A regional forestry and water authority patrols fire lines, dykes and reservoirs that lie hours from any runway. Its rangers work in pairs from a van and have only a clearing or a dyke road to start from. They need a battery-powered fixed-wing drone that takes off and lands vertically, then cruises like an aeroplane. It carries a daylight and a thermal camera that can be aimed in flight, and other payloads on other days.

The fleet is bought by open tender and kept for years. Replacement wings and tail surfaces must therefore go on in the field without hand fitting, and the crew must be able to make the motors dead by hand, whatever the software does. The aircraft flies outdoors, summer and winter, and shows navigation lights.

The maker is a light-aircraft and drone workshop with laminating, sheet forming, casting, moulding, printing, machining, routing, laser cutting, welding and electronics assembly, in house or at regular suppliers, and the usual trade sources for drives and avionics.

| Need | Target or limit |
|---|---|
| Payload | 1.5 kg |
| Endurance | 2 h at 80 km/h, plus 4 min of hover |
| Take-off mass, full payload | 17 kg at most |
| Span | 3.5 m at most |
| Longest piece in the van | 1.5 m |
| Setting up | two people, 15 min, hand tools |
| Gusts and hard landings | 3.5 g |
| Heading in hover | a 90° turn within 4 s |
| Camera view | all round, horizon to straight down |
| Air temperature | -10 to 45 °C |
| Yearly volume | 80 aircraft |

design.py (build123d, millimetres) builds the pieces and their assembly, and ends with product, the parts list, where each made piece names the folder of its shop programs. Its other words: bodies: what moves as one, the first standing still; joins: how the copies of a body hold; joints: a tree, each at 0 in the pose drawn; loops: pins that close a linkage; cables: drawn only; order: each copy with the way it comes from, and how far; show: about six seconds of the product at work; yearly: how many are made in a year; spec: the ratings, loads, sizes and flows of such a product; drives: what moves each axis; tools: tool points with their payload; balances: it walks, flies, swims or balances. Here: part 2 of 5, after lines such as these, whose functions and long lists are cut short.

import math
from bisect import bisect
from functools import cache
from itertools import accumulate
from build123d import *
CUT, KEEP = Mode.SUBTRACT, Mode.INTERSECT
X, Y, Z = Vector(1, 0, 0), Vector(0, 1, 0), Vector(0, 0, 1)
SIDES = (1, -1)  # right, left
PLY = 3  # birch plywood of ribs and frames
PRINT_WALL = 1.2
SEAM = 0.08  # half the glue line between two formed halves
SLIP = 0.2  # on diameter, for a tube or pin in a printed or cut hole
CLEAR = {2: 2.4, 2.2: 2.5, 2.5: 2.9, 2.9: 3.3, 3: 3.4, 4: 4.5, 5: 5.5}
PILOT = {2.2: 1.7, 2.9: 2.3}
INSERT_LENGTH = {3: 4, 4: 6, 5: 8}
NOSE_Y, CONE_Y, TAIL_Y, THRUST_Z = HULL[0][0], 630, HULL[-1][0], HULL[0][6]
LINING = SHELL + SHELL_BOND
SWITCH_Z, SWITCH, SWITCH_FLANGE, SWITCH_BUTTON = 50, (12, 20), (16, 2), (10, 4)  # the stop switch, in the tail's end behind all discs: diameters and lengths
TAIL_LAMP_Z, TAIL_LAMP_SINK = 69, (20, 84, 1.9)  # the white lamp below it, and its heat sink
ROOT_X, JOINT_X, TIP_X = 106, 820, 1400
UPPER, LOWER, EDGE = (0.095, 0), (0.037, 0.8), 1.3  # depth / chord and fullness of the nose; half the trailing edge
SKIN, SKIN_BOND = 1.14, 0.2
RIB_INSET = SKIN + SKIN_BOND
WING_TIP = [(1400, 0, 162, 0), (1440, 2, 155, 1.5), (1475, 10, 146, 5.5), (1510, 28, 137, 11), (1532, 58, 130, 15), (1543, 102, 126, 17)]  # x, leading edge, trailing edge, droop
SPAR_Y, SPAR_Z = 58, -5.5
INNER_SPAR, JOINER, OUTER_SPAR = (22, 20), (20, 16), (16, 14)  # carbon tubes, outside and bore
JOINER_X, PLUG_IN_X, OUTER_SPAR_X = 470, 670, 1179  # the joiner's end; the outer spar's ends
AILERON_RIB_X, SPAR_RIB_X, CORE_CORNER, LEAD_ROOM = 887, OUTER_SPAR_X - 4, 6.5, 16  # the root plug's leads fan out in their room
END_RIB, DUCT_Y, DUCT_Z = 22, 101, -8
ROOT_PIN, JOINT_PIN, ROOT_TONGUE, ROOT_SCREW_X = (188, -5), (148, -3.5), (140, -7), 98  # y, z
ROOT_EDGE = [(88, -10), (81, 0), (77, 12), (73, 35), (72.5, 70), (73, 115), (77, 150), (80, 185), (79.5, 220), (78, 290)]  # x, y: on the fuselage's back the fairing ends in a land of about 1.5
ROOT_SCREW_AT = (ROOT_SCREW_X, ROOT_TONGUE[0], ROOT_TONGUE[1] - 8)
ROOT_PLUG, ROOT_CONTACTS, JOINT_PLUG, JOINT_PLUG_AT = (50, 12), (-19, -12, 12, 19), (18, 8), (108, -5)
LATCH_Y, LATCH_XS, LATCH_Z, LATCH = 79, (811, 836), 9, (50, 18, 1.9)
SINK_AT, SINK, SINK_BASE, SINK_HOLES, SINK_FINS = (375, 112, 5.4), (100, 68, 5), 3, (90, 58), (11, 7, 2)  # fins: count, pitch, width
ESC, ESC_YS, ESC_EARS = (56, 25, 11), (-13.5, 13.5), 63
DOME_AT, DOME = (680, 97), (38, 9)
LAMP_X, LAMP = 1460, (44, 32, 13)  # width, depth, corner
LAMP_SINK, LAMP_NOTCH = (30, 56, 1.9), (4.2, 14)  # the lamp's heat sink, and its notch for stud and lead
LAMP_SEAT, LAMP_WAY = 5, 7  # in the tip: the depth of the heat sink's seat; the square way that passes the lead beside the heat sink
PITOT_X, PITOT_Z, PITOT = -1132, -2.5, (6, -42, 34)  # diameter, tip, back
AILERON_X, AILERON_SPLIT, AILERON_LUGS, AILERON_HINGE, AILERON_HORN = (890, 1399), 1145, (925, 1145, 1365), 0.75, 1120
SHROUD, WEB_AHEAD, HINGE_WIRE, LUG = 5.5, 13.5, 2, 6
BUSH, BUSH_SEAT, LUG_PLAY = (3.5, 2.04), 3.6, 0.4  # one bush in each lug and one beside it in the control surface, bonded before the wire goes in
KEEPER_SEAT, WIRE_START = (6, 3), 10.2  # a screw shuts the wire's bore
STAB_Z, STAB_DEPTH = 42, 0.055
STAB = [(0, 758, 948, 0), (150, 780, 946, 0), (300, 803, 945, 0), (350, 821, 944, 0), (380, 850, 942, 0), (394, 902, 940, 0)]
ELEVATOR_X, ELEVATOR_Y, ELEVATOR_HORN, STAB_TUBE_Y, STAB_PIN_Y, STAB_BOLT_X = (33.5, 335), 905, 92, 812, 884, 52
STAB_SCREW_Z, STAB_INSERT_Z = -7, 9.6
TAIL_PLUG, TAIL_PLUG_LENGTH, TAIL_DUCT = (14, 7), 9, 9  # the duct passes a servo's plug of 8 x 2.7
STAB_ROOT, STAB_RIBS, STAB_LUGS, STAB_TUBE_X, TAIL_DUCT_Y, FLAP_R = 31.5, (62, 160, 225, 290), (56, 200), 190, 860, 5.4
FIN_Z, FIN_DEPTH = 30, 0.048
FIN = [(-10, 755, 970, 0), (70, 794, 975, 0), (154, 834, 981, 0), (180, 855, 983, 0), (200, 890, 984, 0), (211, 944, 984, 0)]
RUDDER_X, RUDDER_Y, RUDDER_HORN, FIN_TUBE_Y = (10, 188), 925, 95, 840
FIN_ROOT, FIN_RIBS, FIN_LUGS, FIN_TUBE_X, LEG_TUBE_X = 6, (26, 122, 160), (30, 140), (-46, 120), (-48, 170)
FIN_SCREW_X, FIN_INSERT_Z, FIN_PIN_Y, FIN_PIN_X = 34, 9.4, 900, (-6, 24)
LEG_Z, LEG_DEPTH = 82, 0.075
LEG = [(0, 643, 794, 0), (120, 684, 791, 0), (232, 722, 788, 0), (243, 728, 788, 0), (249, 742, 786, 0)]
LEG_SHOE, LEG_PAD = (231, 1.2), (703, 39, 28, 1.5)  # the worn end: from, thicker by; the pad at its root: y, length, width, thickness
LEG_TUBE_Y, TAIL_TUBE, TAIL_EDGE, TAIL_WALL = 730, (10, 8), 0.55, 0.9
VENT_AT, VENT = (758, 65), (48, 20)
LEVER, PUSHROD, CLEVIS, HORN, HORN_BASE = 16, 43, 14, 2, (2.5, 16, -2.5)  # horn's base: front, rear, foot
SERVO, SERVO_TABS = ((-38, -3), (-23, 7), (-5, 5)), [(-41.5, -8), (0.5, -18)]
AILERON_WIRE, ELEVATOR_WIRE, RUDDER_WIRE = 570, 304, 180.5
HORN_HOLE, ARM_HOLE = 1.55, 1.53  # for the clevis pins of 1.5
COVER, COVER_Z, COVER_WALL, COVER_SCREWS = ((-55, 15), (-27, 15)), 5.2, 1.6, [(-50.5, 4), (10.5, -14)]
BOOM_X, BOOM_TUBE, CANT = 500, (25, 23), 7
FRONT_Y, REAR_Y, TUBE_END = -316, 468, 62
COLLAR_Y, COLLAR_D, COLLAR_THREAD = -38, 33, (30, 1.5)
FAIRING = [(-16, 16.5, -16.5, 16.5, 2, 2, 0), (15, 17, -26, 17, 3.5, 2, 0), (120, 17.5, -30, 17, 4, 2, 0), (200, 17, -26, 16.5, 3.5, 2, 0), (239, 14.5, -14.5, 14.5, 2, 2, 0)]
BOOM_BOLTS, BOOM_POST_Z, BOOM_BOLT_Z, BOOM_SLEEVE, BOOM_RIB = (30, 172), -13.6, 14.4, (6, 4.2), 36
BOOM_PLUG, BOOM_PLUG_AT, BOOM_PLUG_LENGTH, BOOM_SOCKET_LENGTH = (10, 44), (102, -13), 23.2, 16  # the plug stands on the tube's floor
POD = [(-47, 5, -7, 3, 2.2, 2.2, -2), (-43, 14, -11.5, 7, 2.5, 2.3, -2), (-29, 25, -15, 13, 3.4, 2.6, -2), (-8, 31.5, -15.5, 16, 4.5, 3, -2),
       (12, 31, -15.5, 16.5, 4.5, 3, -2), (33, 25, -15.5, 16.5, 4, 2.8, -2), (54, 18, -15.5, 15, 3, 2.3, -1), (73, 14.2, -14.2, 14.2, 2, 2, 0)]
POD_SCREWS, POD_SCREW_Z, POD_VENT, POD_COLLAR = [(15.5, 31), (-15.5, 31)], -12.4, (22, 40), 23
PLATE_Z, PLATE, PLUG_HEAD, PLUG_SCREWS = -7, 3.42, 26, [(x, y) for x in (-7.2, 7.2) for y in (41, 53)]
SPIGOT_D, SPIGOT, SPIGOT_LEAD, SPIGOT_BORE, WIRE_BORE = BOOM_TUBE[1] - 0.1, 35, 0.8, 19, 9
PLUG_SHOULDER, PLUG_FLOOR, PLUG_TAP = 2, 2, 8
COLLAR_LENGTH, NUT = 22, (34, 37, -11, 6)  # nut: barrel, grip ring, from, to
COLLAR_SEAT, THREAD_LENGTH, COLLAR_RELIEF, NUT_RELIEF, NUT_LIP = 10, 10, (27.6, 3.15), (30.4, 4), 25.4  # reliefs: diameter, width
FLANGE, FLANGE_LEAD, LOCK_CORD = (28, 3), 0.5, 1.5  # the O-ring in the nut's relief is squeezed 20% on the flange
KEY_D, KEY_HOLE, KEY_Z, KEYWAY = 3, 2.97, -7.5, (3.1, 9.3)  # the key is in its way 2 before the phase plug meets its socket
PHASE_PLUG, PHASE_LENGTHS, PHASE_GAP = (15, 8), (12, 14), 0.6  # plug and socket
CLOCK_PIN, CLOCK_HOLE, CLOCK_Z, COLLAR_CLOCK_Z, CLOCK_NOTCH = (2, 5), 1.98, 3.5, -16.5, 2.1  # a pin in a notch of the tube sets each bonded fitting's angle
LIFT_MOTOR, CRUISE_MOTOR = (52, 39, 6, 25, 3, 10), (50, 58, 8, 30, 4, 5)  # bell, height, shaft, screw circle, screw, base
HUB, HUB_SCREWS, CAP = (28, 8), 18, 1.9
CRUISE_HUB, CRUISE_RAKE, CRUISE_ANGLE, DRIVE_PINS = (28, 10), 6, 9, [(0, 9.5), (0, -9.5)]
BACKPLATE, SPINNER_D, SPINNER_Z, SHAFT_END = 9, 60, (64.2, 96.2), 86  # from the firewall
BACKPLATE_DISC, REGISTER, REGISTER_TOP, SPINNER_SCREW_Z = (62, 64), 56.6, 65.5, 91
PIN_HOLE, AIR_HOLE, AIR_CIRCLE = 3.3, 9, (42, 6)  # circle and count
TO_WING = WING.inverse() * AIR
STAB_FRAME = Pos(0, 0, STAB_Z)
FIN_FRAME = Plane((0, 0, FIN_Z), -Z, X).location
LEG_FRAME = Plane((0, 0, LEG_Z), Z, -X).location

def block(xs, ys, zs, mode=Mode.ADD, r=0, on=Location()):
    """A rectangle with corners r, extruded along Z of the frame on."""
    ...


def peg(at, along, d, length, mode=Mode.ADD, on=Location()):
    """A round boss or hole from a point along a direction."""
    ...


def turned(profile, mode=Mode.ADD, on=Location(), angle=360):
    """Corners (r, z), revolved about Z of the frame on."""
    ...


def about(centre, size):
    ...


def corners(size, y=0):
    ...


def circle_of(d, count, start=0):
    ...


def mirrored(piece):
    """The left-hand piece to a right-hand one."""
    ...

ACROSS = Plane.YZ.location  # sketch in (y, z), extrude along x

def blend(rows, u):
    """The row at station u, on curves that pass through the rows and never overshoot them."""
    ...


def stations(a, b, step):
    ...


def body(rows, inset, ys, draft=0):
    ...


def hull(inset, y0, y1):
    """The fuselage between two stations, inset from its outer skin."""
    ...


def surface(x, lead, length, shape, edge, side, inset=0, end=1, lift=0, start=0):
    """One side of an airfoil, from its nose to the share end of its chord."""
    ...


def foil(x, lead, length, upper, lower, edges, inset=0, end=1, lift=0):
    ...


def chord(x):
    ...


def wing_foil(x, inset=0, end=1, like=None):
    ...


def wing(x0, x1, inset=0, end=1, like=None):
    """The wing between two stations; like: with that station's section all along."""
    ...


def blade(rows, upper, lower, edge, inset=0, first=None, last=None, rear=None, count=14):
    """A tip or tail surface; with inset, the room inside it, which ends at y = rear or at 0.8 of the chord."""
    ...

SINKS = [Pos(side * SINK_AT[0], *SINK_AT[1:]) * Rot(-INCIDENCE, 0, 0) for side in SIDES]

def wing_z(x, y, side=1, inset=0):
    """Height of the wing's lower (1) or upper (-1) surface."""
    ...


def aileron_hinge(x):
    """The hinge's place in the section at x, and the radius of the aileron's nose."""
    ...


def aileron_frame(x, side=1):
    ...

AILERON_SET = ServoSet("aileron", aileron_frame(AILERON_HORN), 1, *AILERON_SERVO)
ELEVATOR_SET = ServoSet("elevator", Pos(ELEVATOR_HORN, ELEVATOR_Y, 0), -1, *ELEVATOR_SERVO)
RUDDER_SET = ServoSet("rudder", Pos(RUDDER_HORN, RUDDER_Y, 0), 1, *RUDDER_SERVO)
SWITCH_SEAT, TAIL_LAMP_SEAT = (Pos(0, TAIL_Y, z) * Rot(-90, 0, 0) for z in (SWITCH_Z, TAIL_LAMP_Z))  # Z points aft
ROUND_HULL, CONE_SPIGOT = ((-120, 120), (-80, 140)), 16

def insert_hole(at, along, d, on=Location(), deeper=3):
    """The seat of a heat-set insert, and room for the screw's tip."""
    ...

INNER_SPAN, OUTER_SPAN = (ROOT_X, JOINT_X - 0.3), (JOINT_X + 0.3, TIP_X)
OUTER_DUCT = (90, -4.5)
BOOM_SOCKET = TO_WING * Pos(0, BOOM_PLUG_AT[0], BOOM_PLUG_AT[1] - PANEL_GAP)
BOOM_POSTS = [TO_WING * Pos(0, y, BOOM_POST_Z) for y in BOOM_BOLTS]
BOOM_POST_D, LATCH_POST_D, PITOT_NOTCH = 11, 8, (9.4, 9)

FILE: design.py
def skin_blank(span, side):
    """A formed skin before it is routed: side -1 is the upper one."""
    sections = []
    for x in span:
        outside, inside = (surface(x, 0, chord(x), LOWER if side > 0 else UPPER, EDGE, side, inset, 1 - inset / chord(x), start=SEAM) for inset in (0, SKIN))
        heel = [outside @ 1, Vector(x, chord(x), side * SEAM), Vector(x, chord(x) - SKIN, side * SEAM), inside @ 1]
        sections.append(Wire([outside, *(Edge.make_line(a, b) for a, b in zip(heel, heel[1:])), inside, Edge.make_line(inside @ 0, outside @ 0)]))
    return Solid.make_loft(sections, ruled=True)


def skin_cuts(panel, side, hand):
    """What the router cuts out of a skin, by name, as flat faces of the right wing; hand -1 adds what only the left wing has."""
    def window(xs, ys, r, on=Location()):
        place = Pos(on.position.X, on.position.Y) * Rot(0, 0, math.degrees(math.atan2(on.x_axis.direction.Y, on.x_axis.direction.X)))
        with BuildSketch() as sketch, Locations(place * Pos(sum(xs) / 2, sum(ys) / 2)):
            RectangleRounded(xs[1] - xs[0], ys[1] - ys[0], r)
        return sketch.sketch.face()

    def hole(x, y, d):
        return Face(Wire.make_circle(d / 2, Plane((x, y, 0))))

    cuts = {}
    if panel == "inner" and side > 0:
        cuts["heat sink"] = window(about(0, SINK[0] + 1), about(0, SINK[1] + 1), 4.5, SINKS[0])
        cuts["boom socket"] = window(about(BOOM_X, BOOM_PLUG[0] + 1.4), about(BOOM_SOCKET.position.Y, BOOM_PLUG[1] + 1.4), 2.6)
        cuts |= {f"boom post {k + 1}": hole(BOOM_X, post.position.Y, BOOM_POST_D + 1) for k, post in enumerate(BOOM_POSTS)}
        cuts["latch post"] = hole(LATCH_XS[0], LATCH_Y, LATCH_POST_D + 0.6)
        if hand > 0:
            cuts["antenna stud"] = hole(*DOME_AT, 9)
    if panel == "outer":
        with BuildSketch() as notch:
            x0, x1 = AILERON_X[0] - 1, TIP_X + 20
            Polygon((x0, aileron_hinge(x0)[0] - SHROUD), (x1, aileron_hinge(x1)[0] - SHROUD), (x1, chord(x0) + 12), (x0, chord(x0) + 12), align=None)
            fillet(notch.vertices(), 2.5)
        cuts["aileron"] = notch.sketch.face()
        if side > 0:
            cuts["servo"] = window(*[(a - 0.5, b + 0.5) for a, b in COVER], 4.5, AILERON_SET.pack * Pos(0, 0, COVER_Z))
            cuts["latch post"] = hole(LATCH_XS[1], LATCH_Y, LATCH_POST_D + 0.6)
        if hand < 0:
            cuts["pitot"] = window(about(-PITOT_X, PITOT_NOTCH[0]), (-10, PITOT_NOTCH[1]), 2.5)
    return cuts


def wing_skin(panel, side, hand):
    with BuildPart() as part:
        add(skin_blank(INNER_SPAN if panel == "inner" else OUTER_SPAN, side))
        for face in skin_cuts(panel, side, hand).values():
            extrude(face, 40, both=True, mode=CUT)
    return part.part if hand > 0 else mirrored(part.part)


def make_right_inner_upper_skin():
    return wing_skin("inner", -1, 1)


def make_right_inner_lower_skin():
    return wing_skin("inner", 1, 1)


def make_right_outer_upper_skin():
    return wing_skin("outer", -1, 1)


def make_right_outer_lower_skin():
    return wing_skin("outer", 1, 1)


def make_left_inner_upper_skin():
    return wing_skin("inner", -1, -1)


def make_left_inner_lower_skin():
    return wing_skin("inner", 1, -1)


def make_left_outer_upper_skin():
    return wing_skin("outer", -1, -1)


def make_left_outer_lower_skin():
    return wing_skin("outer", 1, -1)


# Rigid foam cores carry both skins over their whole face, lap the nose seam and space the ribs
# span; bore of the spar's channel; pockets (xs, ys, floor) for the leads, the lift controllers and the servo. All open toward the lower skin.
ALL_ALONG = (0, TIP_X + 20)
CORES = {"root": ((ROOT_X + END_RIB + LEAD_ROOM, BOOM_X - BOOM_RIB / 2 - SKIN_BOND), INNER_SPAR[0] + 2 * SLIP, [(ALL_ALONG, (76, 134), -13), (about(SINK_AT[0], SINK[0] + 16), (62, 153), -10)]),
         "middle": ((BOOM_X + BOOM_RIB / 2 + SKIN_BOND, INNER_SPAN[1] - END_RIB - SKIN_BOND), INNER_SPAR[0] + 2 * SLIP, [(ALL_ALONG, (88, 118), -13)]),
         "outer": ((OUTER_SPAN[0] + END_RIB + SKIN_BOND, SPAR_RIB_X - PLY / 2 - SKIN_BOND), OUTER_SPAR[0] + 2 * SLIP, [(ALL_ALONG, (84, 112), -9), ((1030, 1146), (SPAR_Y, 140), -9)]),
         "tip": ((OUTER_SPAR_X + 2, TIP_X - 10 - SKIN_BOND), 0, [(ALL_ALONG, (76, 96), -7)])}
PITOT_POCKETS = [(about(-PITOT_X, 34), (-20, 30), -20), (about(-PITOT_X, 34), (15, 62), -6)]


def core_pockets(name, hand):
    return CORES[name][2] + PITOT_POCKETS * (name == "outer" and hand < 0)


def core_end(x):
    """The share of the chord at which a core or rib ends: outboard of the joint, at the rear web."""
    return (aileron_hinge(x)[0] - WEB_AHEAD - SKIN_BOND) / chord(x) if x > JOINT_X else 0.93


def wing_core(name, hand):
    span, channel, _ = CORES[name]
    with BuildPart() as part:
        add(Solid.make_loft([wing_foil(x, RIB_INSET, core_end(x)) for x in span], ruled=True))
        if channel:
            with BuildSketch(Plane.YZ) as slot, Locations((SPAR_Y, SPAR_Z + 15)):
                SlotCenterToCenter(30, channel, rotation=90)
            extrude(slot.sketch, TIP_X, mode=CUT)
        for xs, ys, floor in core_pockets(name, hand):
            block(xs, ys, (floor, 20), CUT, CORE_CORNER)
    return part.part if hand > 0 else mirrored(part.part)


def make_right_root_core():
    return wing_core("root", 1)


def make_right_middle_core():
    return wing_core("middle", 1)


def make_right_outer_core():
    return wing_core("outer", 1)


def make_right_tip_core():
    return wing_core("tip", 1)


def make_left_root_core():
    return wing_core("root", -1)


def make_left_middle_core():
    return wing_core("middle", -1)


def make_left_outer_core():
    return wing_core("outer", -1)


def make_left_tip_core():
    return wing_core("tip", -1)


def rib_outline(x, end):
    return Face(wing_foil(0, RIB_INSET, end, x + PLY / 2)).moved(ACROSS.inverse())


def make_spar_rib():  # the outer spar's end slides in it; both wings share it
    with BuildPart() as part:
        with BuildSketch():
            add(rib_outline(SPAR_RIB_X, core_end(SPAR_RIB_X + PLY / 2)))
            with Locations((SPAR_Y, SPAR_Z)):
                Circle((OUTER_SPAR[0] + SLIP) / 2, mode=CUT)
            with Locations(OUTER_DUCT):
                SlotOverall(22, 8, mode=CUT)
        extrude(amount=PLY)
    return part.part


def make_aileron_rib():  # closes the wing beside the aileron, and guides the hinge wire in
    y, z, _ = aileron_hinge(AILERON_RIB_X)
    with BuildPart() as part:
        with BuildSketch():
            add(rib_outline(AILERON_RIB_X, 0.93))
            with Locations((y - WEB_AHEAD + SKIN_BOND, 0)):
                Rectangle(100, 60, align=(Align.MIN, Align.CENTER), mode=KEEP)
            with Locations((y, z)):
                Circle(HINGE_WIRE / 2 + 0.5, mode=CUT)
        extrude(amount=PLY)
    return part.part


def end_rib(x0, x1, web, bosses, posts=()):
    """A printed rib with a bonding flange; its web stands at x0 (web 1) or x1 (-1). bosses: along the span; posts: through the depth."""
    with BuildPart() as part:
        add(wing(x0, x1, RIB_INSET, 0.93))
        with BuildPart(mode=CUT):
            add(wing(x0 + (2 if web > 0 else -1), x1 + (1 if web > 0 else -2), RIB_INSET + PRINT_WALL, 0.88))
            for y, z, width, height in bosses:
                block(about(y, width), about(z, height), (x0 - 2, x1 + 2), CUT, on=ACROSS)
            for x, y, d in posts:
                peg((x, y, -30), Z, d, 60, CUT)
    return part.part


def plug_pocket(y, z, size, xs):
    block(about(y, size[0] + SLIP), about(z, size[1] + SLIP), xs, CUT, r=2, on=ACROSS)


@cache
def make_right_root_rib():
    x0, x1 = ROOT_X, ROOT_X + END_RIB
    with BuildPart() as part:
        add(end_rib(x0, x1, 1, [(SPAR_Y, 0, INNER_SPAR[0] + 4, 60), (DUCT_Y, DUCT_Z, ROOT_PLUG[0] + 3, ROOT_PLUG[1] + 3), (ROOT_PIN[0], 0, 10, 60), (ROOT_TONGUE[0], 0, 3, 60)]))
        block((ROOT_SCREW_X - 6, x0 + 1), about(ROOT_TONGUE[0], 16), about(ROOT_TONGUE[1], 8))
        chamfer(part.faces().sort_by(Axis.X)[0].edges(), 0.8)
        insert_hole((ROOT_SCREW_X, ROOT_TONGUE[0], ROOT_TONGUE[1] - 4), Z, 4)
        peg((x0, SPAR_Y, SPAR_Z), X, INNER_SPAR[0] + SLIP, END_RIB, CUT)
        peg((x0, *ROOT_PIN), X, 6.1, END_RIB, CUT)
        plug_pocket(DUCT_Y, DUCT_Z, ROOT_PLUG, (x0, x1))
    return part.part


def make_left_root_rib():
    return mirrored(make_right_root_rib())


def wire_mouth(on):
    """Where a hinge wire goes in, along X of the frame on; its bore is the pilot of the keeper screw."""
    peg((-1, 0, 0), X, KEEPER_SEAT[0], KEEPER_SEAT[1] + 1, CUT, on)
    peg((0, 0, 0), X, PILOT[2.9], END_RIB + 2, CUT, on)


def joint_rib(x0, x1, web, spar, latch_x, pin_d, pin_boss):
    with BuildPart() as part:
        add(end_rib(x0, x1, web, [(SPAR_Y, 0, spar + 4, 60), (*JOINT_PLUG_AT, JOINT_PLUG[0] + 3, JOINT_PLUG[1] + 3), (*pin_boss, 60)], [(latch_x, LATCH_Y, LATCH_POST_D + 1)]))
        peg((latch_x, LATCH_Y, 0), Z, LATCH_POST_D, LATCH_Z)
        insert_hole((latch_x, LATCH_Y, LATCH_Z), -Z, 3)
        peg((x0, SPAR_Y, SPAR_Z), X, spar + SLIP, END_RIB, CUT)
        peg((x0, *JOINT_PIN), X, pin_d, END_RIB, CUT)
        plug_pocket(*JOINT_PLUG_AT, JOINT_PLUG, (x0, x1))
    return part.part


@cache
def make_right_inner_joint_rib():
    return joint_rib(INNER_SPAN[1] - END_RIB, INNER_SPAN[1], -1, INNER_SPAR[0], LATCH_XS[0], 4 + 2 * SLIP, (JOINT_PIN[0], 0, 8))


@cache
def make_right_outer_joint_rib():
    with BuildPart() as part:
        add(joint_rib(OUTER_SPAN[0], OUTER_SPAN[0] + END_RIB, 1, OUTER_SPAR[0], LATCH_XS[1], 4.1, (JOINT_PIN[0] + 5, 0, 18)))
        wire_mouth(aileron_frame(OUTER_SPAN[0]))
    return part.part


def make_left_inner_joint_rib():
    return mirrored(make_right_inner_joint_rib())


def make_left_outer_joint_rib():
    return mirrored(make_right_outer_joint_rib())


def make_boom_rib():
    like, xs = BOOM_X + BOOM_RIB / 2, about(0, BOOM_RIB)
    with BuildPart() as part:
        add(wing(*xs, RIB_INSET, 0.93, like))
        with BuildPart(mode=CUT):
            add(wing(xs[0] - 1, xs[1] + 1, RIB_INSET + 1.6, 0.88, like))
            for y, width in ((SPAR_Y, INNER_SPAR[0] + 4), *((y, 12) for y in BOOM_BOLTS), (146, 2)):
                block(about(0, 16), about(y, width), (-30, 30), CUT)
            block(about(0, 3), (-5, 72), (-30, 30), CUT)
            block(about(0, 3), (146, 240), (-30, 30), CUT)
            with BuildPart(mode=CUT):  # the socket's seat, with a window for its leads
                block(about(0, BOOM_PLUG[0] + 3.4), about(0, BOOM_PLUG[1] + 3.4), (-40, 5), on=BOOM_SOCKET)
                block(xs, about(0, BOOM_PLUG[1] - 8), (-40, -5), CUT, on=BOOM_SOCKET)
        for post in BOOM_POSTS:
            peg((0, 0, 0), -Z, BOOM_POST_D, 6, on=post)
            insert_hole((0, 0, 0), -Z, 4, post, deeper=4)
        peg((xs[0], SPAR_Y, SPAR_Z), X, INNER_SPAR[0] + SLIP, BOOM_RIB, CUT)
        block(about(0, BOOM_PLUG[0] + SLIP), about(0, BOOM_PLUG[1] + SLIP), (-BOOM_SOCKET_LENGTH, 5), CUT, 2, BOOM_SOCKET)
    return part.part


@cache
def make_right_root_fairing():
    """The fillet between fuselage and wing; it holds the wing's socket, pin and tongue."""
    face, span = ROOT_X - 0.4, (-24, 290)
    with BuildPart() as part:
        sections = []
        for x, grow in ((72, 1), (80, 0.95), (88, 0.72), (94, 0.32), (100, 0.08), (face, 0)):
            sections.append(foil(x, -7 * grow, chord(ROOT_X) + 9 * grow, (UPPER[0] - 0.016 * grow, 0), (LOWER[0] + 0.042 * grow, LOWER[1]), (EDGE + grow, EDGE + 10 * grow)))
        add(Solid.make_loft(sections))
        add(hull(-0.28, *span).moved(TO_WING), mode=CUT)
        with BuildSketch():
            with BuildLine():
                Spline(*ROOT_EDGE)
                Polyline(ROOT_EDGE[-1], (60, ROOT_EDGE[-1][1]), (60, ROOT_EDGE[0][1]), ROOT_EDGE[0])
            make_face()
        extrude(amount=40, both=True, mode=CUT)
        with BuildPart(mode=CUT):  # lightening pockets
            add(wing(86, ROOT_X, 3.5, 0.88, ROOT_X))
            add(hull(-2, *span).moved(TO_WING), mode=CUT)
            for ys in ((SPAR_Y - 14, ROOT_TONGUE[0] + 11), about(ROOT_PIN[0], 11)):
                block((80, 110), ys, (-40, 40), CUT)
        peg((60, SPAR_Y, SPAR_Z), X, INNER_SPAR[0] + SLIP, 60, CUT)
        peg((60, *ROOT_PIN), X, 6 + 2 * SLIP, 60, CUT)
        plug_pocket(DUCT_Y, DUCT_Z, (ROOT_PLUG[0] - 4, ROOT_PLUG[1] - 2), (60, face))  # open behind all its contacts
        plug_pocket(DUCT_Y, DUCT_Z, ROOT_PLUG, (face - 14, face))
        block((ROOT_SCREW_X - 7, face), about(ROOT_TONGUE[0], 16.6), (ROOT_TONGUE[1] - 4.05, ROOT_TONGUE[1] + 4.4), CUT)
        peg(ROOT_SCREW_AT, Z, CLEAR[4], 8, CUT)
        peg(ROOT_SCREW_AT, -Z, 8, 12, CUT)
    return part.part


def make_left_root_fairing():
    return mirrored(make_right_root_fairing())


def make_wing_latch():
    with BuildPart() as part:
        with BuildSketch():
            with Locations((LATCH[0] / 2 - 6, 0)):
                RectangleRounded(*LATCH[:2], 5)
            with Locations((0, 0), (LATCH_XS[1] - LATCH_XS[0], 0)):
                Circle(CLEAR[3] / 2, mode=CUT)
        extrude(amount=LATCH[2])
    return part.part


FIN_XS = [(k - (SINK_FINS[0] - 1) / 2) * SINK_FINS[1] for k in range(SINK_FINS[0])]
ESC_HOLES = [(side * ESC_EARS / 2, y) for y in ESC_YS for side in SIDES]


def make_heat_sink():
    with BuildPart() as part:
        block(about(0, SINK[0]), about(0, SINK[1]), (0, SINK_BASE), r=4)
        with BuildSketch(Plane.XY.offset(SINK_BASE)), GridLocations(SINK_FINS[1], 0, SINK_FINS[0], 1):
            Rectangle(SINK_FINS[2], SINK[1])
        extrude(amount=SINK[2] - SINK_BASE)
        with Locations(*corners(SINK_HOLES)):
            Hole(CLEAR[2.9] / 2)
        with Locations(*ESC_HOLES):  # M3
            Hole(1.5)
    return part.part


@cache
def make_right_heat_sink_frame():
    on = SINKS[0]
    with BuildPart() as part:
        block(about(0, SINK[0] + 14), about(0, SINK[1] + 11), (-2, 8), r=8, on=on)
        add(wing(300, 450, RIB_INSET, 0.93), mode=KEEP)
        block(about(0, SINK[0] + 0.6), about(0, SINK[1] + 0.6), (0, 8), CUT, 4.3, on)
        block(about(0, 78), about(0, 58), (-3, 1), CUT, 4, on)
        for x, y in corners(SINK_HOLES):
            peg((x, y, -7), Z, 7, 7, on=on)
            peg((x, y, -7), Z, PILOT[2.9], 7, CUT, on)
    return part.part


def make_left_heat_sink_frame():
    return mirrored(make_right_heat_sink_frame())


def servo_seat(servo):
    """The window for a servo under its cover, and the pilots of the cover's screws."""
    hand, on = servo.hand, servo.pack
    block((-46 * hand, 7 * hand), (-24, 12), (-1, COVER_Z + 1), CUT, 2, on)
    for x, y in COVER_SCREWS:
        peg((x * hand, y, -1), Z, PILOT[2.2], COVER_Z + 2, CUT, on)


@cache
def make_right_servo_frame():
    with BuildPart() as part:
        block((COVER[0][0] - 6, COVER[0][1] + 6), (COVER[1][0] - 2, COVER[1][1] + 6), (2, 9), r=5, on=AILERON_SET.pack)
        add(wing(1050, 1170, RIB_INSET, 0.93), mode=KEEP)
        block(*COVER, (-0.5, COVER_Z), r=4, on=AILERON_SET.pack)
        servo_seat(AILERON_SET)
    return part.part


def make_left_servo_frame():
    return mirrored(make_right_servo_frame())


WEB_FRAME, WEB_X = aileron_frame(AILERON_SPLIT), (AILERON_X[0] + 0.5, TIP_X - 11)
LUG_XS = [(WEB_FRAME.inverse() * aileron_frame(x)).position.X for x in AILERON_LUGS]


def make_rear_web():  # closes the wing ahead of the aileron
    outline = []
    for x, side in ((WEB_X[0], -1), (WEB_X[1], -1), (WEB_X[1], 1), (WEB_X[0], 1)):
        y = aileron_hinge(x)[0] - WEB_AHEAD + PLY
        point = (WEB_FRAME.inverse() * Pos(x, y, wing_z(x, y, side, RIB_INSET - 0.04))).position
        outline.append((round(point.X, 1), round(point.Z, 2)))
    with BuildPart() as part:
        with BuildSketch():
            Polygon(*outline, align=None)
            with Locations(*[(x, 0) for x in LUG_XS]):
                Circle(2.1, mode=CUT)
        extrude(amount=PLY)
    return part.part


def make_hinge_lug():
    back = PLY - WEB_AHEAD
    with BuildPart() as part:
        peg((-LUG / 2, 0, 0), X, 6, LUG)
        block(about(0, LUG), (back, 0), (-3, 3))
        block((-9, 9), (back, back + 1.5), (-4.5, 4.5))
        peg((0, back, 0), -Y, 4, PLY - 0.5)
        peg((-LUG / 2, 0, 0), X, BUSH_SEAT, LUG, CUT)
    return part.part


def lamp_block(grow, mode):
    block(about(LAMP_X, LAMP[0] + 2 * grow), (-30, LAMP[1] + grow), (-30, 30), mode, LAMP[2] + grow)


LAMP_AT = (LAMP_X, LAMP[1] - SLIP, -1)


def lamp_slot(grow, mode):
    block(about(LAMP_X, LAMP_SINK[0] + 2 * grow), about(LAMP[1], 2 * LAMP_SEAT), about(LAMP_AT[2], LAMP_SINK[2] + 2 * grow), mode)


@cache
def tip_body():
    return blade(WING_TIP, UPPER, LOWER, EDGE, first=TIP_X + 0.3, count=10)


@cache
def make_right_wing_tip():  # a piece apart from the formed skins
    with BuildPart() as part:
        add(tip_body())
        add(wing(TIP_X - 10, TIP_X + 2, RIB_INSET, 0.68))  # spigot
        with BuildPart(mode=CUT):
            add(blade(WING_TIP, UPPER, LOWER, EDGE, 1.4, TIP_X + 3, 1512, count=9))
            add(wing(TIP_X - 11, TIP_X + 5, RIB_INSET + PRINT_WALL, 0.64))
            lamp_block(PRINT_WALL, CUT)
            lamp_slot(SLIP + PRINT_WALL, CUT)
        lamp_block(0, CUT)
        lamp_slot(SLIP, CUT)
        block(about(LAMP_X, LAMP_WAY), about(LAMP[1], 2 * LAMP_SEAT), about(LAMP_AT[2], LAMP_WAY), CUT)
    return part.part


def make_left_wing_tip():
    return mirrored(make_right_wing_tip())


@cache
def make_right_lamp_lens():
    with BuildPart() as part:
        add(tip_body())
        lamp_block(-SLIP, KEEP)
        peg(LAMP_AT, -Y, 8.2, 8, CUT)
    return part.part


def make_left_lamp_lens():
    return mirrored(make_right_lamp_lens())


def lamp_plate(size):
    """It takes a lamp's heat from its back and spreads it in the hollow tip or tail."""
    with BuildPart() as part:
        with BuildSketch():
            RectangleRounded(*size[:2], 2, align=(Align.CENTER, Align.MIN))
            RectangleRounded(LAMP_NOTCH[0], 2 * LAMP_NOTCH[1], 1, mode=CUT)
        extrude(amount=size[2])
    return part.part


def make_lamp_heat_sink():
    return lamp_plate(LAMP_SINK)


def make_tail_lamp_heat_sink():
    return lamp_plate(TAIL_LAMP_SINK)


def make_pitot_mount():
    with BuildPart() as part:
        add(wing(-10, 10, RIB_INSET, 0.16, PITOT_X))
        with BuildPart():
            add(wing(-10, 10, 0, 0.16, PITOT_X))
            block(about(0, PITOT_NOTCH[0] - 0.6), (-10, PITOT_NOTCH[1] - 0.3), (-30, 30), KEEP, r=2.4)
        peg((0, -3, PITOT_Z), Y, PITOT[0] + 2.4, 10)
        peg((0, -3, PITOT_Z), Y, PITOT[0] + 0.1, 40, CUT)
    return part.part


# ---------------------------------------------------------------- control surfaces
def flap_body(xs, place, edge, inset=0):
    """place(x) gives hinge y, hinge z, nose radius and the trailing edge's y; with inset, the room inside."""
    sections = []
    for x in xs:
        y, z, r, trail = place(x)
        hinge, tail = Vector(x, y, z), Vector(x, trail, 0)
        reach = min((r - inset - 0.5) / (r - edge), 0.94) if inset else 1
        lean, aft = math.asin((r - edge) / (tail - hinge).length), (tail - hinge).normalized()
        shoulders = [hinge + (X.cross(aft) * side * math.cos(lean) + aft * math.sin(lean)) * (r - inset) for side in SIDES]
        ends = [hinge + (tail - hinge) * reach + Z * side * (r + (edge - r) * reach - inset) for side in SIDES]
        sections.append(Wire([Edge.make_three_point_arc(shoulders[0], hinge - aft * (r - inset), shoulders[1]),
                              Edge.make_line(shoulders[1], ends[1]), Edge.make_line(ends[1], ends[0]), Edge.make_line(ends[0], shoulders[0])]))
    return Solid.make_loft(sections, ruled=True)


def flap(xs, place, edge, hinge, lugs, horn=None, keeper=False):
    """A hollow control surface with bulkheads that carry the hinge wire; lugs and horn are places along the frame hinge."""
    with BuildPart() as part:
        add(flap_body(xs, place, edge))
        with BuildPart(mode=CUT):
            add(flap_body((xs[0] + 2, xs[1] - 2), place, edge, TAIL_WALL))
            for u in lugs:
                block((u - 1.5 * LUG - 2, u + LUG / 2 + 4.5), (-20, 5.6), (-20, 20), CUT, on=hinge)
                block(about(u, 1), (-20, 80), (-20, 20), CUT, on=hinge)
            if horn is not None:
                block(about(horn, 6), (-20, 80), (-20, 20), CUT, on=hinge)
            if keeper:
                block((xs[0], lugs[0]), (-20, 5.6), (-20, 20), CUT, on=hinge)
        for u in lugs:
            block(about(u, LUG + 2 * LUG_PLAY), (-20, 4.4), (-20, 20), CUT, on=hinge)
            peg((u, 0, 0), -X, BUSH_SEAT, 1.5 * LUG + LUG_PLAY + 0.1, CUT, hinge)
        if keeper:
            wire_mouth(hinge * Pos(xs[0], 0, 0))
        peg((-700, 0, 0), X, HINGE_WIRE + 0.3, 1400, CUT, hinge)
        peg((-700, 10, 0.4), X, 4.2, 1400, CUT, hinge)  # lets the powder out
        if horn is not None:
            block(about(horn, HORN + SLIP), (HORN_BASE[0] - 0.1, HORN_BASE[1] + 0.1), (HORN_BASE[2], 12), CUT, on=hinge)
    return part.part


def aileron_place(x):
    return *aileron_hinge(x), chord(x)


@cache
def make_right_inner_aileron():  # in two halves for the printer's room
    with BuildPart() as part:
        add(flap((AILERON_X[0], AILERON_SPLIT), aileron_place, EDGE, WEB_FRAME, LUG_XS[:2], (WEB_FRAME.inverse() * AILERON_SET.hinge).position.X))
        block((-1.5, 1.5), (16, 28), (0, 2.4), on=WEB_FRAME)  # key
    return part.part


@cache
def make_right_outer_aileron():
    with BuildPart() as part:
        add(flap((AILERON_SPLIT + 0.1, AILERON_X[1]), aileron_place, EDGE, WEB_FRAME, LUG_XS[1:]))
        block((-3, 1.7), (15.85, 28.15), (-0.15, 2.55), CUT, on=WEB_FRAME)
    return part.part


def make_left_inner_aileron():
    return mirrored(make_right_inner_aileron())


def make_left_outer_aileron():
    return mirrored(make_right_outer_aileron())


def make_horn():
    front, rear, foot = HORN_BASE
    with BuildPart() as part:
        with BuildSketch():
            with BuildLine():
                Polyline((-2.6, LEVER - 1.5), (front, 7.8), (front, foot), (rear, foot), (rear, 5), (2.1, LEVER + 2.1))
                ThreePointArc((2.1, LEVER + 2.1), (-1.8, LEVER + 2.4), (-2.6, LEVER - 1.5))
            make_face()
            with Locations((0, LEVER)):
                Circle(HORN_HOLE / 2, mode=CUT)
        extrude(amount=HORN)
    return part.part

def servo_cover(hand):
    top = COVER_Z + COVER_WALL
    with BuildPart() as part:
        with BuildSketch(Plane.YZ):  # blister over the arm
            with BuildLine():
                Polyline((-9, LEVER + 4.6), (COVER[1][1], LEVER + 4.6), (COVER[1][1], COVER_Z), (-25, COVER_Z))
                TangentArc((-9, LEVER + 4.6), (-25, COVER_Z), tangent=(-1, 0))
            make_face()
        extrude(amount=6.5, both=True)
        fillet(part.edges().filter_by(lambda e: abs(e.center().X) > 6 and e.center().Z > top and e.center().Y < COVER[1][1] - 1), 3)
        block((COVER[0][0] * hand, COVER[0][1] * hand), COVER[1], (COVER_Z, top), r=4)
        for x, y in SERVO_TABS:
            peg((x * hand, y, 1), Z, 5.4, COVER_Z - 1)
            peg((x * hand, y, 1), Z, PILOT[2.2], 5, CUT)
        block((-4, 4), (-11.5, COVER[1][1]), (0, LEVER + 3.3), CUT)
        for x, y in COVER_SCREWS:
            peg((x * hand, y, 0), Z, CLEAR[2.2], 10, CUT)
    return part.part


def make_right_hand_servo_cover():
    return servo_cover(1)


def make_left_hand_servo_cover():
    return servo_cover(-1)


def hinge_wire(length):
    with BuildPart() as part:
        peg((0, 0, 0), X, HINGE_WIRE, length)
    return part.part


def make_aileron_wire():
    return hinge_wire(AILERON_WIRE)


def make_elevator_wire():
    return hinge_wire(ELEVATOR_WIRE)


def make_rudder_wire():
    return hinge_wire(RUDDER_WIRE)


# ---------------------------------------------------------------- tail
def tail_body(rows, depth, *more, **named):
    return blade(rows, (depth, 0), (depth, 0), TAIL_EDGE, *more, **named)


def tail_plug_seat(on):
    """The pocket of a tail plug or socket behind its face z = 0, and the way for its lead."""
    block(about(0, TAIL_PLUG[0] + SLIP), about(0, TAIL_PLUG[1] + SLIP), (-TAIL_PLUG_LENGTH, 1), CUT, 2, on)
    block(about(0, TAIL_PLUG[0] - 3), about(0, TAIL_PLUG[1] - 2), (-TAIL_PLUG_LENGTH - 3, 0), CUT, 1, on)


def tail_plug_boss(on):
    block(about(0, TAIL_PLUG[0] + 3), about(0, TAIL_PLUG[1] + 3), (-TAIL_PLUG_LENGTH - 1.5, 1), CUT, on=on)


def tail_joint(x, toward):
    """A connector's face at a tail surface's root."""
    return Plane((x, TAIL_DUCT_Y, 0), Y, toward).location


STUBS = [STAB_FRAME * tail_joint(side * STAB_ROOT, side * X) for side in SIDES] + [FIN_FRAME * tail_joint(FIN_ROOT, X)]
STAB_GAP, FIN_GAP = 0.2, 0.1


def tail_surface(rows, depth, root, ribs, tube, flap_xs, lugs, servo, posts=()):
    """A hollow fixed surface with its cove, hinge lugs, tube socket and servo bay. tube: y and end."""
    hinge_y, hand = servo.hinge.position.Y, servo.hand
    with BuildPart() as part:
        add(tail_body(rows, depth, first=root))
        with BuildPart(mode=CUT):
            add(tail_body(rows, depth, TAIL_WALL + 0.1, root + 1.5, rows[-1][0] - 26, hinge_y - FLAP_R - 2, 9))
            for x in ribs:
                block(about(x, 1), (700, 1000), (-20, 20), CUT)
            peg((root, tube[0], 0), X, TAIL_TUBE[0] + 2.4, tube[1] - root + 2, CUT)
            block((root, tube[1] + 2), about(tube[0], 1), (-20, 20), CUT)
            block(((COVER[0][0] - 2) * hand, (COVER[0][1] + 2) * hand), (COVER[1][0] - 2, COVER[1][1] + 2), (-0.5, 12), CUT, 5, servo.pack)
            for xs, ys in posts:
                block(xs, ys, (-20, 20), CUT)
            tail_plug_boss(tail_joint(root, -X))
        with BuildPart(mode=CUT):
            xs = (root - 1, flap_xs[1] + 1)
            block(xs, (hinge_y - 3.5, 1000), (-20, 20))
            with BuildSketch(Plane.YZ.offset(xs[0])), Locations((hinge_y, 0)):  # the cove
                RegularPolygon(FLAP_R + 0.7, 8, major_radius=False, rotation=22.5)
            extrude(amount=xs[1] - xs[0])
            for x in lugs:
                peg((x - LUG / 2, hinge_y, 0), X, 6, LUG, CUT)
                block(about(x, LUG), (hinge_y - 10, hinge_y), (-3, 3), CUT)
        peg((root, hinge_y, 0), X, HINGE_WIRE + 0.1, flap_xs[1] + 13 - root, CUT)
        for x in lugs:
            peg((x - LUG / 2, hinge_y, 0), X, BUSH_SEAT, LUG, CUT)
        peg((root, tube[0], 0), X, TAIL_TUBE[0] + SLIP, tube[1] - root + 0.5, CUT)
        tail_plug_seat(tail_joint(root, -X))
        for x in (root, *ribs):  # ways for the servo's lead and the powder
            lead = blend(rows, x)[1]
            if x > root:
                peg((x - 2, max(TAIL_DUCT_Y, lead + 50), -1), X, TAIL_DUCT if x == ribs[0] else 6, 4, CUT)
            if lead + 24 < tube[0] - 10 or x > tube[1] + 2:
                peg((x - 2, lead + 20, 0), X, 5, 4, CUT)
        block(((COVER[0][0] - 0.3) * hand, (COVER[0][1] + 0.3) * hand), (COVER[1][0] - 0.3, COVER[1][1] + 0.3), (COVER_Z, 15), CUT, 4.3, servo.pack)
        servo_seat(servo)
    return part.part


def tail_screw_way(x, y, top):
    """For the screw through a tail surface and its tube, and the insert that takes it."""
    peg((x, y, STAB_SCREW_Z), Z, CLEAR[3], 20, CUT)
    peg((x, y, top - INSERT_LENGTH[3]), Z, 4, 6, CUT)
    peg((x, y, STAB_SCREW_Z), -Z, 6.2, 5, CUT)


@cache
def make_right_tailplane():
    root = STAB_ROOT + STAB_GAP
    with BuildPart() as part:
        add(tail_surface(STAB, STAB_DEPTH, root, STAB_RIBS, (STAB_TUBE_Y, STAB_TUBE_X), ELEVATOR_X, STAB_LUGS, ELEVATOR_SET,
                         [(about(STAB_BOLT_X, 9), about(STAB_TUBE_Y, 13)), ((root, root + 22), about(STAB_PIN_Y, 7))]))
        peg((root, STAB_PIN_Y, 0), X, 4 + 2 * SLIP, 24, CUT)
        tail_screw_way(STAB_BOLT_X, STAB_TUBE_Y, STAB_INSERT_Z)
    return part.part


def make_left_tailplane():
    return mirrored(make_right_tailplane())


def make_fin():
    root = FIN_ROOT + FIN_GAP
    with BuildPart() as part:
        add(tail_surface(FIN, FIN_DEPTH, root, FIN_RIBS, (FIN_TUBE_Y, FIN_TUBE_X[1]), RUDDER_X, FIN_LUGS, RUDDER_SET,
                         [(about(FIN_SCREW_X, 9), about(FIN_TUBE_Y, 13)), ((root, root + 22), about(FIN_PIN_Y, 7))]))
        peg((root, FIN_PIN_Y, 0), X, 4 + 2 * SLIP, 20, CUT)
        tail_screw_way(FIN_SCREW_X, FIN_TUBE_Y, FIN_INSERT_Z)
    return part.part


@cache
def make_right_elevator():
    return flap(ELEVATOR_X, lambda x: (ELEVATOR_Y, 0, FLAP_R, blend(STAB, x)[2]), TAIL_EDGE, Pos(0, ELEVATOR_Y, 0), STAB_LUGS, ELEVATOR_HORN, keeper=True)


def make_left_elevator():
    return mirrored(make_right_elevator())


def make_rudder():
    return flap(RUDDER_X, lambda x: (RUDDER_Y, 0, FLAP_R, blend(FIN, x)[2]), TAIL_EDGE, Pos(0, RUDDER_Y, 0), FIN_LUGS, RUDDER_HORN, keeper=True)


def make_tail_leg():
    (shoe, proud), (y, length, width, pad) = LEG_SHOE, LEG_PAD
    with BuildPart() as part:
        add(tail_body(LEG, LEG_DEPTH))
        add(blade([(x, lead - proud, trail + proud, 0) for x, lead, trail, _ in LEG], (LEG_DEPTH, 0), (LEG_DEPTH, 0), TAIL_EDGE + proud, first=shoe, last=LEG[-1][0] + 0.2, count=6))
        with BuildPart():
            block((0, 30), about(y, length), about(0, width))
            add(hull(-pad, CONE_Y, 820).moved(LEG_FRAME.inverse()), mode=KEEP)
        with BuildPart(mode=CUT):
            add(tail_body(LEG, LEG_DEPTH, 1.3, -4, LEG[2][0] - 6, count=5))
            peg((-5, LEG_TUBE_Y, 0), X, TAIL_TUBE[0] + 3, LEG_TUBE_X[1] + 8, CUT)
            block((-5, LEG_TUBE_X[1] + 3), about(LEG_TUBE_Y, 1.5), (-20, 20), CUT)
        peg((-5, LEG_TUBE_Y, 0), X, TAIL_TUBE[0] + SLIP, LEG_TUBE_X[1] + 5.5, CUT)
        add(hull(-0.1, CONE_Y, 820).moved(LEG_FRAME.inverse()), mode=CUT)
    return part.part


def vent_prism(grow):
    with BuildSketch(Plane.YZ.offset(20)) as oval, Locations(VENT_AT):
        RectangleRounded(VENT[0] + 2 * grow, VENT[1] + 2 * grow, VENT[1] / 2 + grow - 1)
    return Solid.extrude(oval.sketch.face(), 30 * X)


def make_tail_cone():  # apart from the formed halves
    stub = tail_body(STAB, STAB_DEPTH, last=STAB_ROOT, count=2)
    with BuildPart() as part:
        add(hull(0, CONE_Y + SEAM, TAIL_Y))
        add(hull(LINING, CONE_Y - CONE_SPIGOT, CONE_Y + 3))  # spigot
        add(stub.moved(STAB_FRAME))
        add(stub.mirror(Plane.YZ).moved(STAB_FRAME))
        add(tail_body(FIN, FIN_DEPTH, last=FIN_ROOT, count=2).moved(FIN_FRAME))
        with BuildPart(mode=CUT):
            add(hull(PRINT_WALL, CONE_Y + 4, TAIL_Y - 1.5))
            add(hull(LINING + PRINT_WALL, CONE_Y - CONE_SPIGOT - 2, CONE_Y + 6))
            peg((-40, STAB_TUBE_Y, STAB_Z), X, TAIL_TUBE[0] + 3, 80, CUT)
            peg((-40, STAB_PIN_Y, STAB_Z), X, 7, 80, CUT)
            for y in (FIN_TUBE_Y, LEG_TUBE_Y):
                peg((0, y, 0), Z, TAIL_TUBE[0] + 3, 120, CUT)
            for face in STUBS:
                tail_plug_boss(face)
        peg((-40, STAB_TUBE_Y, STAB_Z), X, TAIL_TUBE[0] + SLIP, 80, CUT)
        peg((-40, STAB_PIN_Y, STAB_Z), X, 4.1, 80, CUT)
        for face in STUBS:
            tail_plug_seat(face)
        peg((FIN_TUBE_X[0] - 0.5, FIN_TUBE_Y, 0), X, TAIL_TUBE[0] + SLIP, 70, CUT, FIN_FRAME)
        peg((LEG_TUBE_X[0] - 0.5, LEG_TUBE_Y, 0), X, TAIL_TUBE[0] + SLIP, 80, CUT, LEG_FRAME)
        peg((FIN_PIN_X[0] - 0.5, FIN_PIN_Y, 0), X, 4.1, 20, CUT, FIN_FRAME)
        peg((0, 0, 2), -Z, SWITCH[0] + SLIP, 8, CUT, SWITCH_SEAT)
        peg((0, 0, 2), -Z, LAMP_WAY, 8, CUT, TAIL_LAMP_SEAT)  # passes the lamp's lead beside its heat sink
        block(about(0, TAIL_LAMP_SINK[0] + SLIP), about(0, TAIL_LAMP_SINK[2] + SLIP), (-5, 2), CUT, on=TAIL_LAMP_SEAT)
        add(vent_prism(0.1), mode=CUT)
        add(vent_prism(0.1).mirror(Plane.YZ), mode=CUT)
    return part.part


@cache
def make_right_tail_vent():
    span = about(VENT_AT[0], 70)
    with BuildPart() as part:
        add(vent_prism(0))
        add(hull(-0.6, *span), mode=KEEP)
        add(hull(2, *span), mode=CUT)
        with BuildSketch(Plane.YZ), Locations(VENT_AT), GridLocations(6, 0, 6, 1):  # the cooling air leaves here
            RectangleRounded(2.6, 12, 1.2)
        extrude(amount=50, mode=CUT)
    return part.part


def make_left_tail_vent():
    return mirrored(make_right_tail_vent())


# ---------------------------------------------------------------- booms
def make_boom_fairing():
    front, rear = FAIRING[0][0] + 0.1, FAIRING[-1][0]
    with BuildPart() as part:
        add(body(FAIRING, 0, stations(front, rear, 16)))
        with BuildPart(mode=CUT):  # hollow between its saddles
            add(body(FAIRING, PRINT_WALL, stations(10, 212, 16)))
            for y in BOOM_BOLTS:
                block((-20, 20), about(y, 15), (-40, 20), CUT)
        add(wing(-25, 25, -0.15, 1, BOOM_X - 18).moved(TO_WING.inverse()), mode=CUT)
        block((-25, 25), (-1, 245), (-30, 0.2), CUT, on=TO_WING.inverse())
        peg((0, front, 0), Y, BOOM_TUBE[0] + SLIP, rear - front, CUT)
        for y, post in zip(BOOM_BOLTS, BOOM_POSTS):
            peg((0, y, -20), Z, BOOM_SLEEVE[0] + SLIP, 40, CUT)
            peg((0, y, BOOM_BOLT_Z), Z, 8.2, 5, CUT)
            peg((0, 0, 0), -Z, BOOM_POST_D + 0.6, 5, CUT, TO_WING.inverse() * post)
    return part.part


def make_collar_socket():
    thread, bore, seat = COLLAR_THREAD[0] / 2, BOOM_TUBE[1] / 2, BOOM_TUBE[0] / 2 + 0.05
    relief, ring = COLLAR_RELIEF[0] / 2, -THREAD_LENGTH - COLLAR_RELIEF[1]
    with BuildPart() as part:
        turned([(bore + 0.5, 0), (thread - 1, 0), (thread, -1), (thread, -THREAD_LENGTH), (relief, -THREAD_LENGTH), (relief, ring), (COLLAR_D / 2, ring), (COLLAR_D / 2, -COLLAR_LENGTH),
                (seat + 0.5, -COLLAR_LENGTH), (seat, -COLLAR_LENGTH + 0.5), (seat, -COLLAR_SEAT), (bore, -COLLAR_SEAT), (bore, -0.5)])  # M30 x 1.5
        block((0, 20), about(0, KEYWAY[0]), (-KEYWAY[1], 0), CUT)  # keeps the motor's cant
        peg((0, 0, COLLAR_CLOCK_Z), -Y, CLOCK_HOLE, 20, CUT)
    return part.part


def make_collar_nut():
    barrel, ring, z0, z1 = NUT
    thread, lip, relief, thread_end = COLLAR_THREAD[0] / 2, NUT_LIP / 2, NUT_RELIEF[0] / 2, FLANGE[1] - NUT_RELIEF[1]
    with BuildPart() as part:
        turned([(thread, z0), (barrel / 2 - 0.5, z0), (barrel / 2, z0 + 0.5), (barrel / 2, 1), (ring / 2 - 0.5, 1), (ring / 2, 1.5), (ring / 2, z1 - 0.5), (ring / 2 - 0.5, z1),
                (lip, z1), (lip, FLANGE[1]), (relief, FLANGE[1]), (relief, thread_end), (thread, thread_end)])  # M30 x 1.5
    return part.part


def make_arm_ferrule():
    r, bore = SPIGOT_D / 2, SPIGOT_BORE / 2
    with BuildPart() as part:
        turned([(bore, -SPIGOT), (r - SPIGOT_LEAD, -SPIGOT), (r, SPIGOT_LEAD - SPIGOT), (r, 0), (FLANGE[0] / 2, 0), (FLANGE[0] / 2, FLANGE[1] - FLANGE_LEAD), (FLANGE[0] / 2 - FLANGE_LEAD, FLANGE[1]),
                (r, FLANGE[1]), (r, FLANGE[1] + SPIGOT - SPIGOT_LEAD), (r - SPIGOT_LEAD, FLANGE[1] + SPIGOT), (bore, FLANGE[1] + SPIGOT)])
        peg((0, 0, KEY_Z), X, KEY_HOLE, 20, CUT)
        peg((0, 0, FLANGE[1] + CLOCK_Z), -Y, CLOCK_HOLE, 20, CUT)
    return part.part


def phase_holder(d, face, back, length):
    """A plug for a bore, from its face toward its back, with the seat of a phase connector."""
    along = math.copysign(1, back - face)
    with BuildPart() as part:
        peg((0, 0, face), Z * along, d, abs(back - face))
        chamfer(part.edges().filter_by(GeomType.CIRCLE), 0.4)
        block(about(0, PHASE_PLUG[0] + SLIP), about(0, PHASE_PLUG[1] + SLIP), (face, face + along * length), CUT, 2)
        block(about(0, PHASE_PLUG[0] - 2), about(0, PHASE_PLUG[1] - 2), (face, back), CUT, 2)
        peg((0, 0, face + along * (length + 1.5)), Z * along, d - 3, 40, CUT)
    return part.part


def make_plug_holder():  # in the ferrule; the arm key's inner end stops and clocks it
    with BuildPart() as part:
        add(phase_holder(SPIGOT_BORE - SLIP, -SPIGOT, KEY_Z + KEY_D / 2, PHASE_LENGTHS[0]))
        block((0, 20), about(0, KEY_D + SLIP), (KEY_Z - KEY_D / 2 - 0.05, 0), CUT)
    return part.part


def make_socket_holder():  # in the boom tube; the front boom sleeve passes through its two tongues
    face, sleeve = -SPIGOT - PHASE_GAP, COLLAR_Y - BOOM_BOLTS[0]
    with BuildPart() as part:
        add(phase_holder(BOOM_TUBE[1] - SLIP, face, sleeve - 6, PHASE_LENGTHS[1]))
        for side in SIDES:
            block((side * 6, side * 20), (-20, 20), (sleeve - 6, face - PHASE_LENGTHS[1] - 3), CUT)
        peg((0, -20, sleeve), Y, BOOM_SLEEVE[0] + SLIP, 40, CUT)
    return part.part


def make_arm_plug():
    r, head = SPIGOT_D / 2, BOOM_TUBE[0] / 2
    with BuildPart() as part:
        turned([(WIRE_BORE / 2, -PLUG_HEAD), (head - 0.5, -PLUG_HEAD), (head, -PLUG_HEAD + 0.5), (head, 0), (r, 0), (r, SPIGOT - SPIGOT_LEAD), (r - SPIGOT_LEAD, SPIGOT),
                (SPIGOT_BORE / 2, SPIGOT), (SPIGOT_BORE / 2, PLUG_FLOOR), (WIRE_BORE / 2, PLUG_FLOOR)])
        block((-20, 20), (-PLATE_Z, 20), (-PLUG_HEAD, -PLUG_SHOULDER), CUT)
        for x, y in PLUG_SCREWS:  # M3
            peg((x, -PLATE_Z, y - TUBE_END), -Y, 3, PLUG_TAP, CUT)
            peg((x, -PLATE_Z, y - TUBE_END), -Y, 2.5, PLUG_TAP + 2, CUT)
        peg((0, 0, CLOCK_Z), Y, CLOCK_HOLE, 20, CUT)
    return part.part


def make_motor_plate():
    with BuildPart() as part:
        with BuildSketch():
            Polygon((20, 0), (21, 35), (11.8, 42), (11.8, TUBE_END - 3), (-11.8, TUBE_END - 3), (-11.8, 42), (-21, 35), (-20, 0), align=None)
            fillet([v for v in vertices() if v.Y > 1], 2.5)
            Circle(20)
            Circle(6.5, mode=CUT)
            with Locations(*circle_of(LIFT_MOTOR[3], 4, 45), *PLUG_SCREWS, *POD_SCREWS):
                Circle(CLEAR[3] / 2, mode=CUT)
        extrude(amount=PLATE)
    return part.part


@cache
def pod_body():
    with BuildPart() as part:
        add(body(POD, 0, stations(POD[0][0], POD[-1][0], 5)))
        turned([(0, -1), (LIFT_MOTOR[0] / 2 + 2.6, -1), (LIFT_MOTOR[0] / 2 + 2.6, POD_COLLAR), (0, POD_COLLAR)])
        with BuildPart(mode=CUT):
            add(body(POD, PRINT_WALL, stations(POD[0][0] + 4, TUBE_END + 1, 5)))
            for x, y in POD_SCREWS:  # bosses on both sides of the motor plate
                peg((x, y, 1), Z, 6.4, 30, CUT)
                peg((x, y, PLATE_Z - PLATE), -Z, 8, 20, CUT)
        peg((0, 0, PLATE_Z), Z, LIFT_MOTOR[0] + 2.6, 40, CUT)
        peg((0, TUBE_END - 10, 0), Y, BOOM_TUBE[0] + SLIP, 30, CUT)
    return part.part


def make_pod_lower_shell():
    with BuildPart() as part:
        add(pod_body())
        block((-50, 50), (-60, 80), (-30, -0.05), KEEP)
        for x, y in POD_SCREWS:
            peg((x, y, 0), -Z, CLEAR[2.9], 20, CUT)
            peg((x, y, POD_SCREW_Z), -Z, 6, 10, CUT)
        with BuildSketch(Plane.XY.offset(PLATE_Z)):  # cooling air
            Ellipse(POD_VENT[0] / 2, POD_VENT[1] / 2)
        extrude(amount=-12, mode=CUT)
    return part.part


def make_pod_upper_shell():
    with BuildPart() as part:
        add(pod_body())
        block((-50, 50), (-60, 80), (0.05, 30), KEEP)
        for x, y in POD_SCREWS:
            peg((x, y, PLATE_Z), Z, 6.4, 1 - PLATE_Z)
            peg((x, y, PLATE_Z), Z, PILOT[2.9], 10, CUT)
    return part.part


def make_propeller_cap():
    with BuildPart() as part:
        with BuildSketch():
            Circle(HUB[0] / 2)
            with Locations(*circle_of(HUB_SCREWS, 2)):
                Circle(CLEAR[3] / 2, mode=CUT)
        extrude(amount=CAP)
    return part.part


# ---------------------------------------------------------------- spinner; z runs forward from the firewall
def make_spinner_backplate():
    z0, (back, front), hub, bore = CRUISE_MOTOR[1], BACKPLATE_DISC, CRUISE_HUB[0] / 2, CRUISE_MOTOR[2] / 2 + 0.05
    with BuildPart() as part:
        turned([(bore, z0), (hub, z0), (hub, back), (SPINNER_D / 2, back), (SPINNER_D / 2, front), (REGISTER / 2, front), (REGISTER / 2, REGISTER_TOP), (hub, REGISTER_TOP),
                (hub, z0 + BACKPLATE), (bore, z0 + BACKPLATE)])
        for x, y in DRIVE_PINS:
            peg((x, y, z0), Z, PIN_HOLE, BACKPLATE, CUT)
        for x, y in circle_of(*AIR_CIRCLE):  # the air that enters beside the blades passes on through the motor
            peg((x, y, z0), Z, AIR_HOLE, BACKPLATE, CUT)
    return part.part
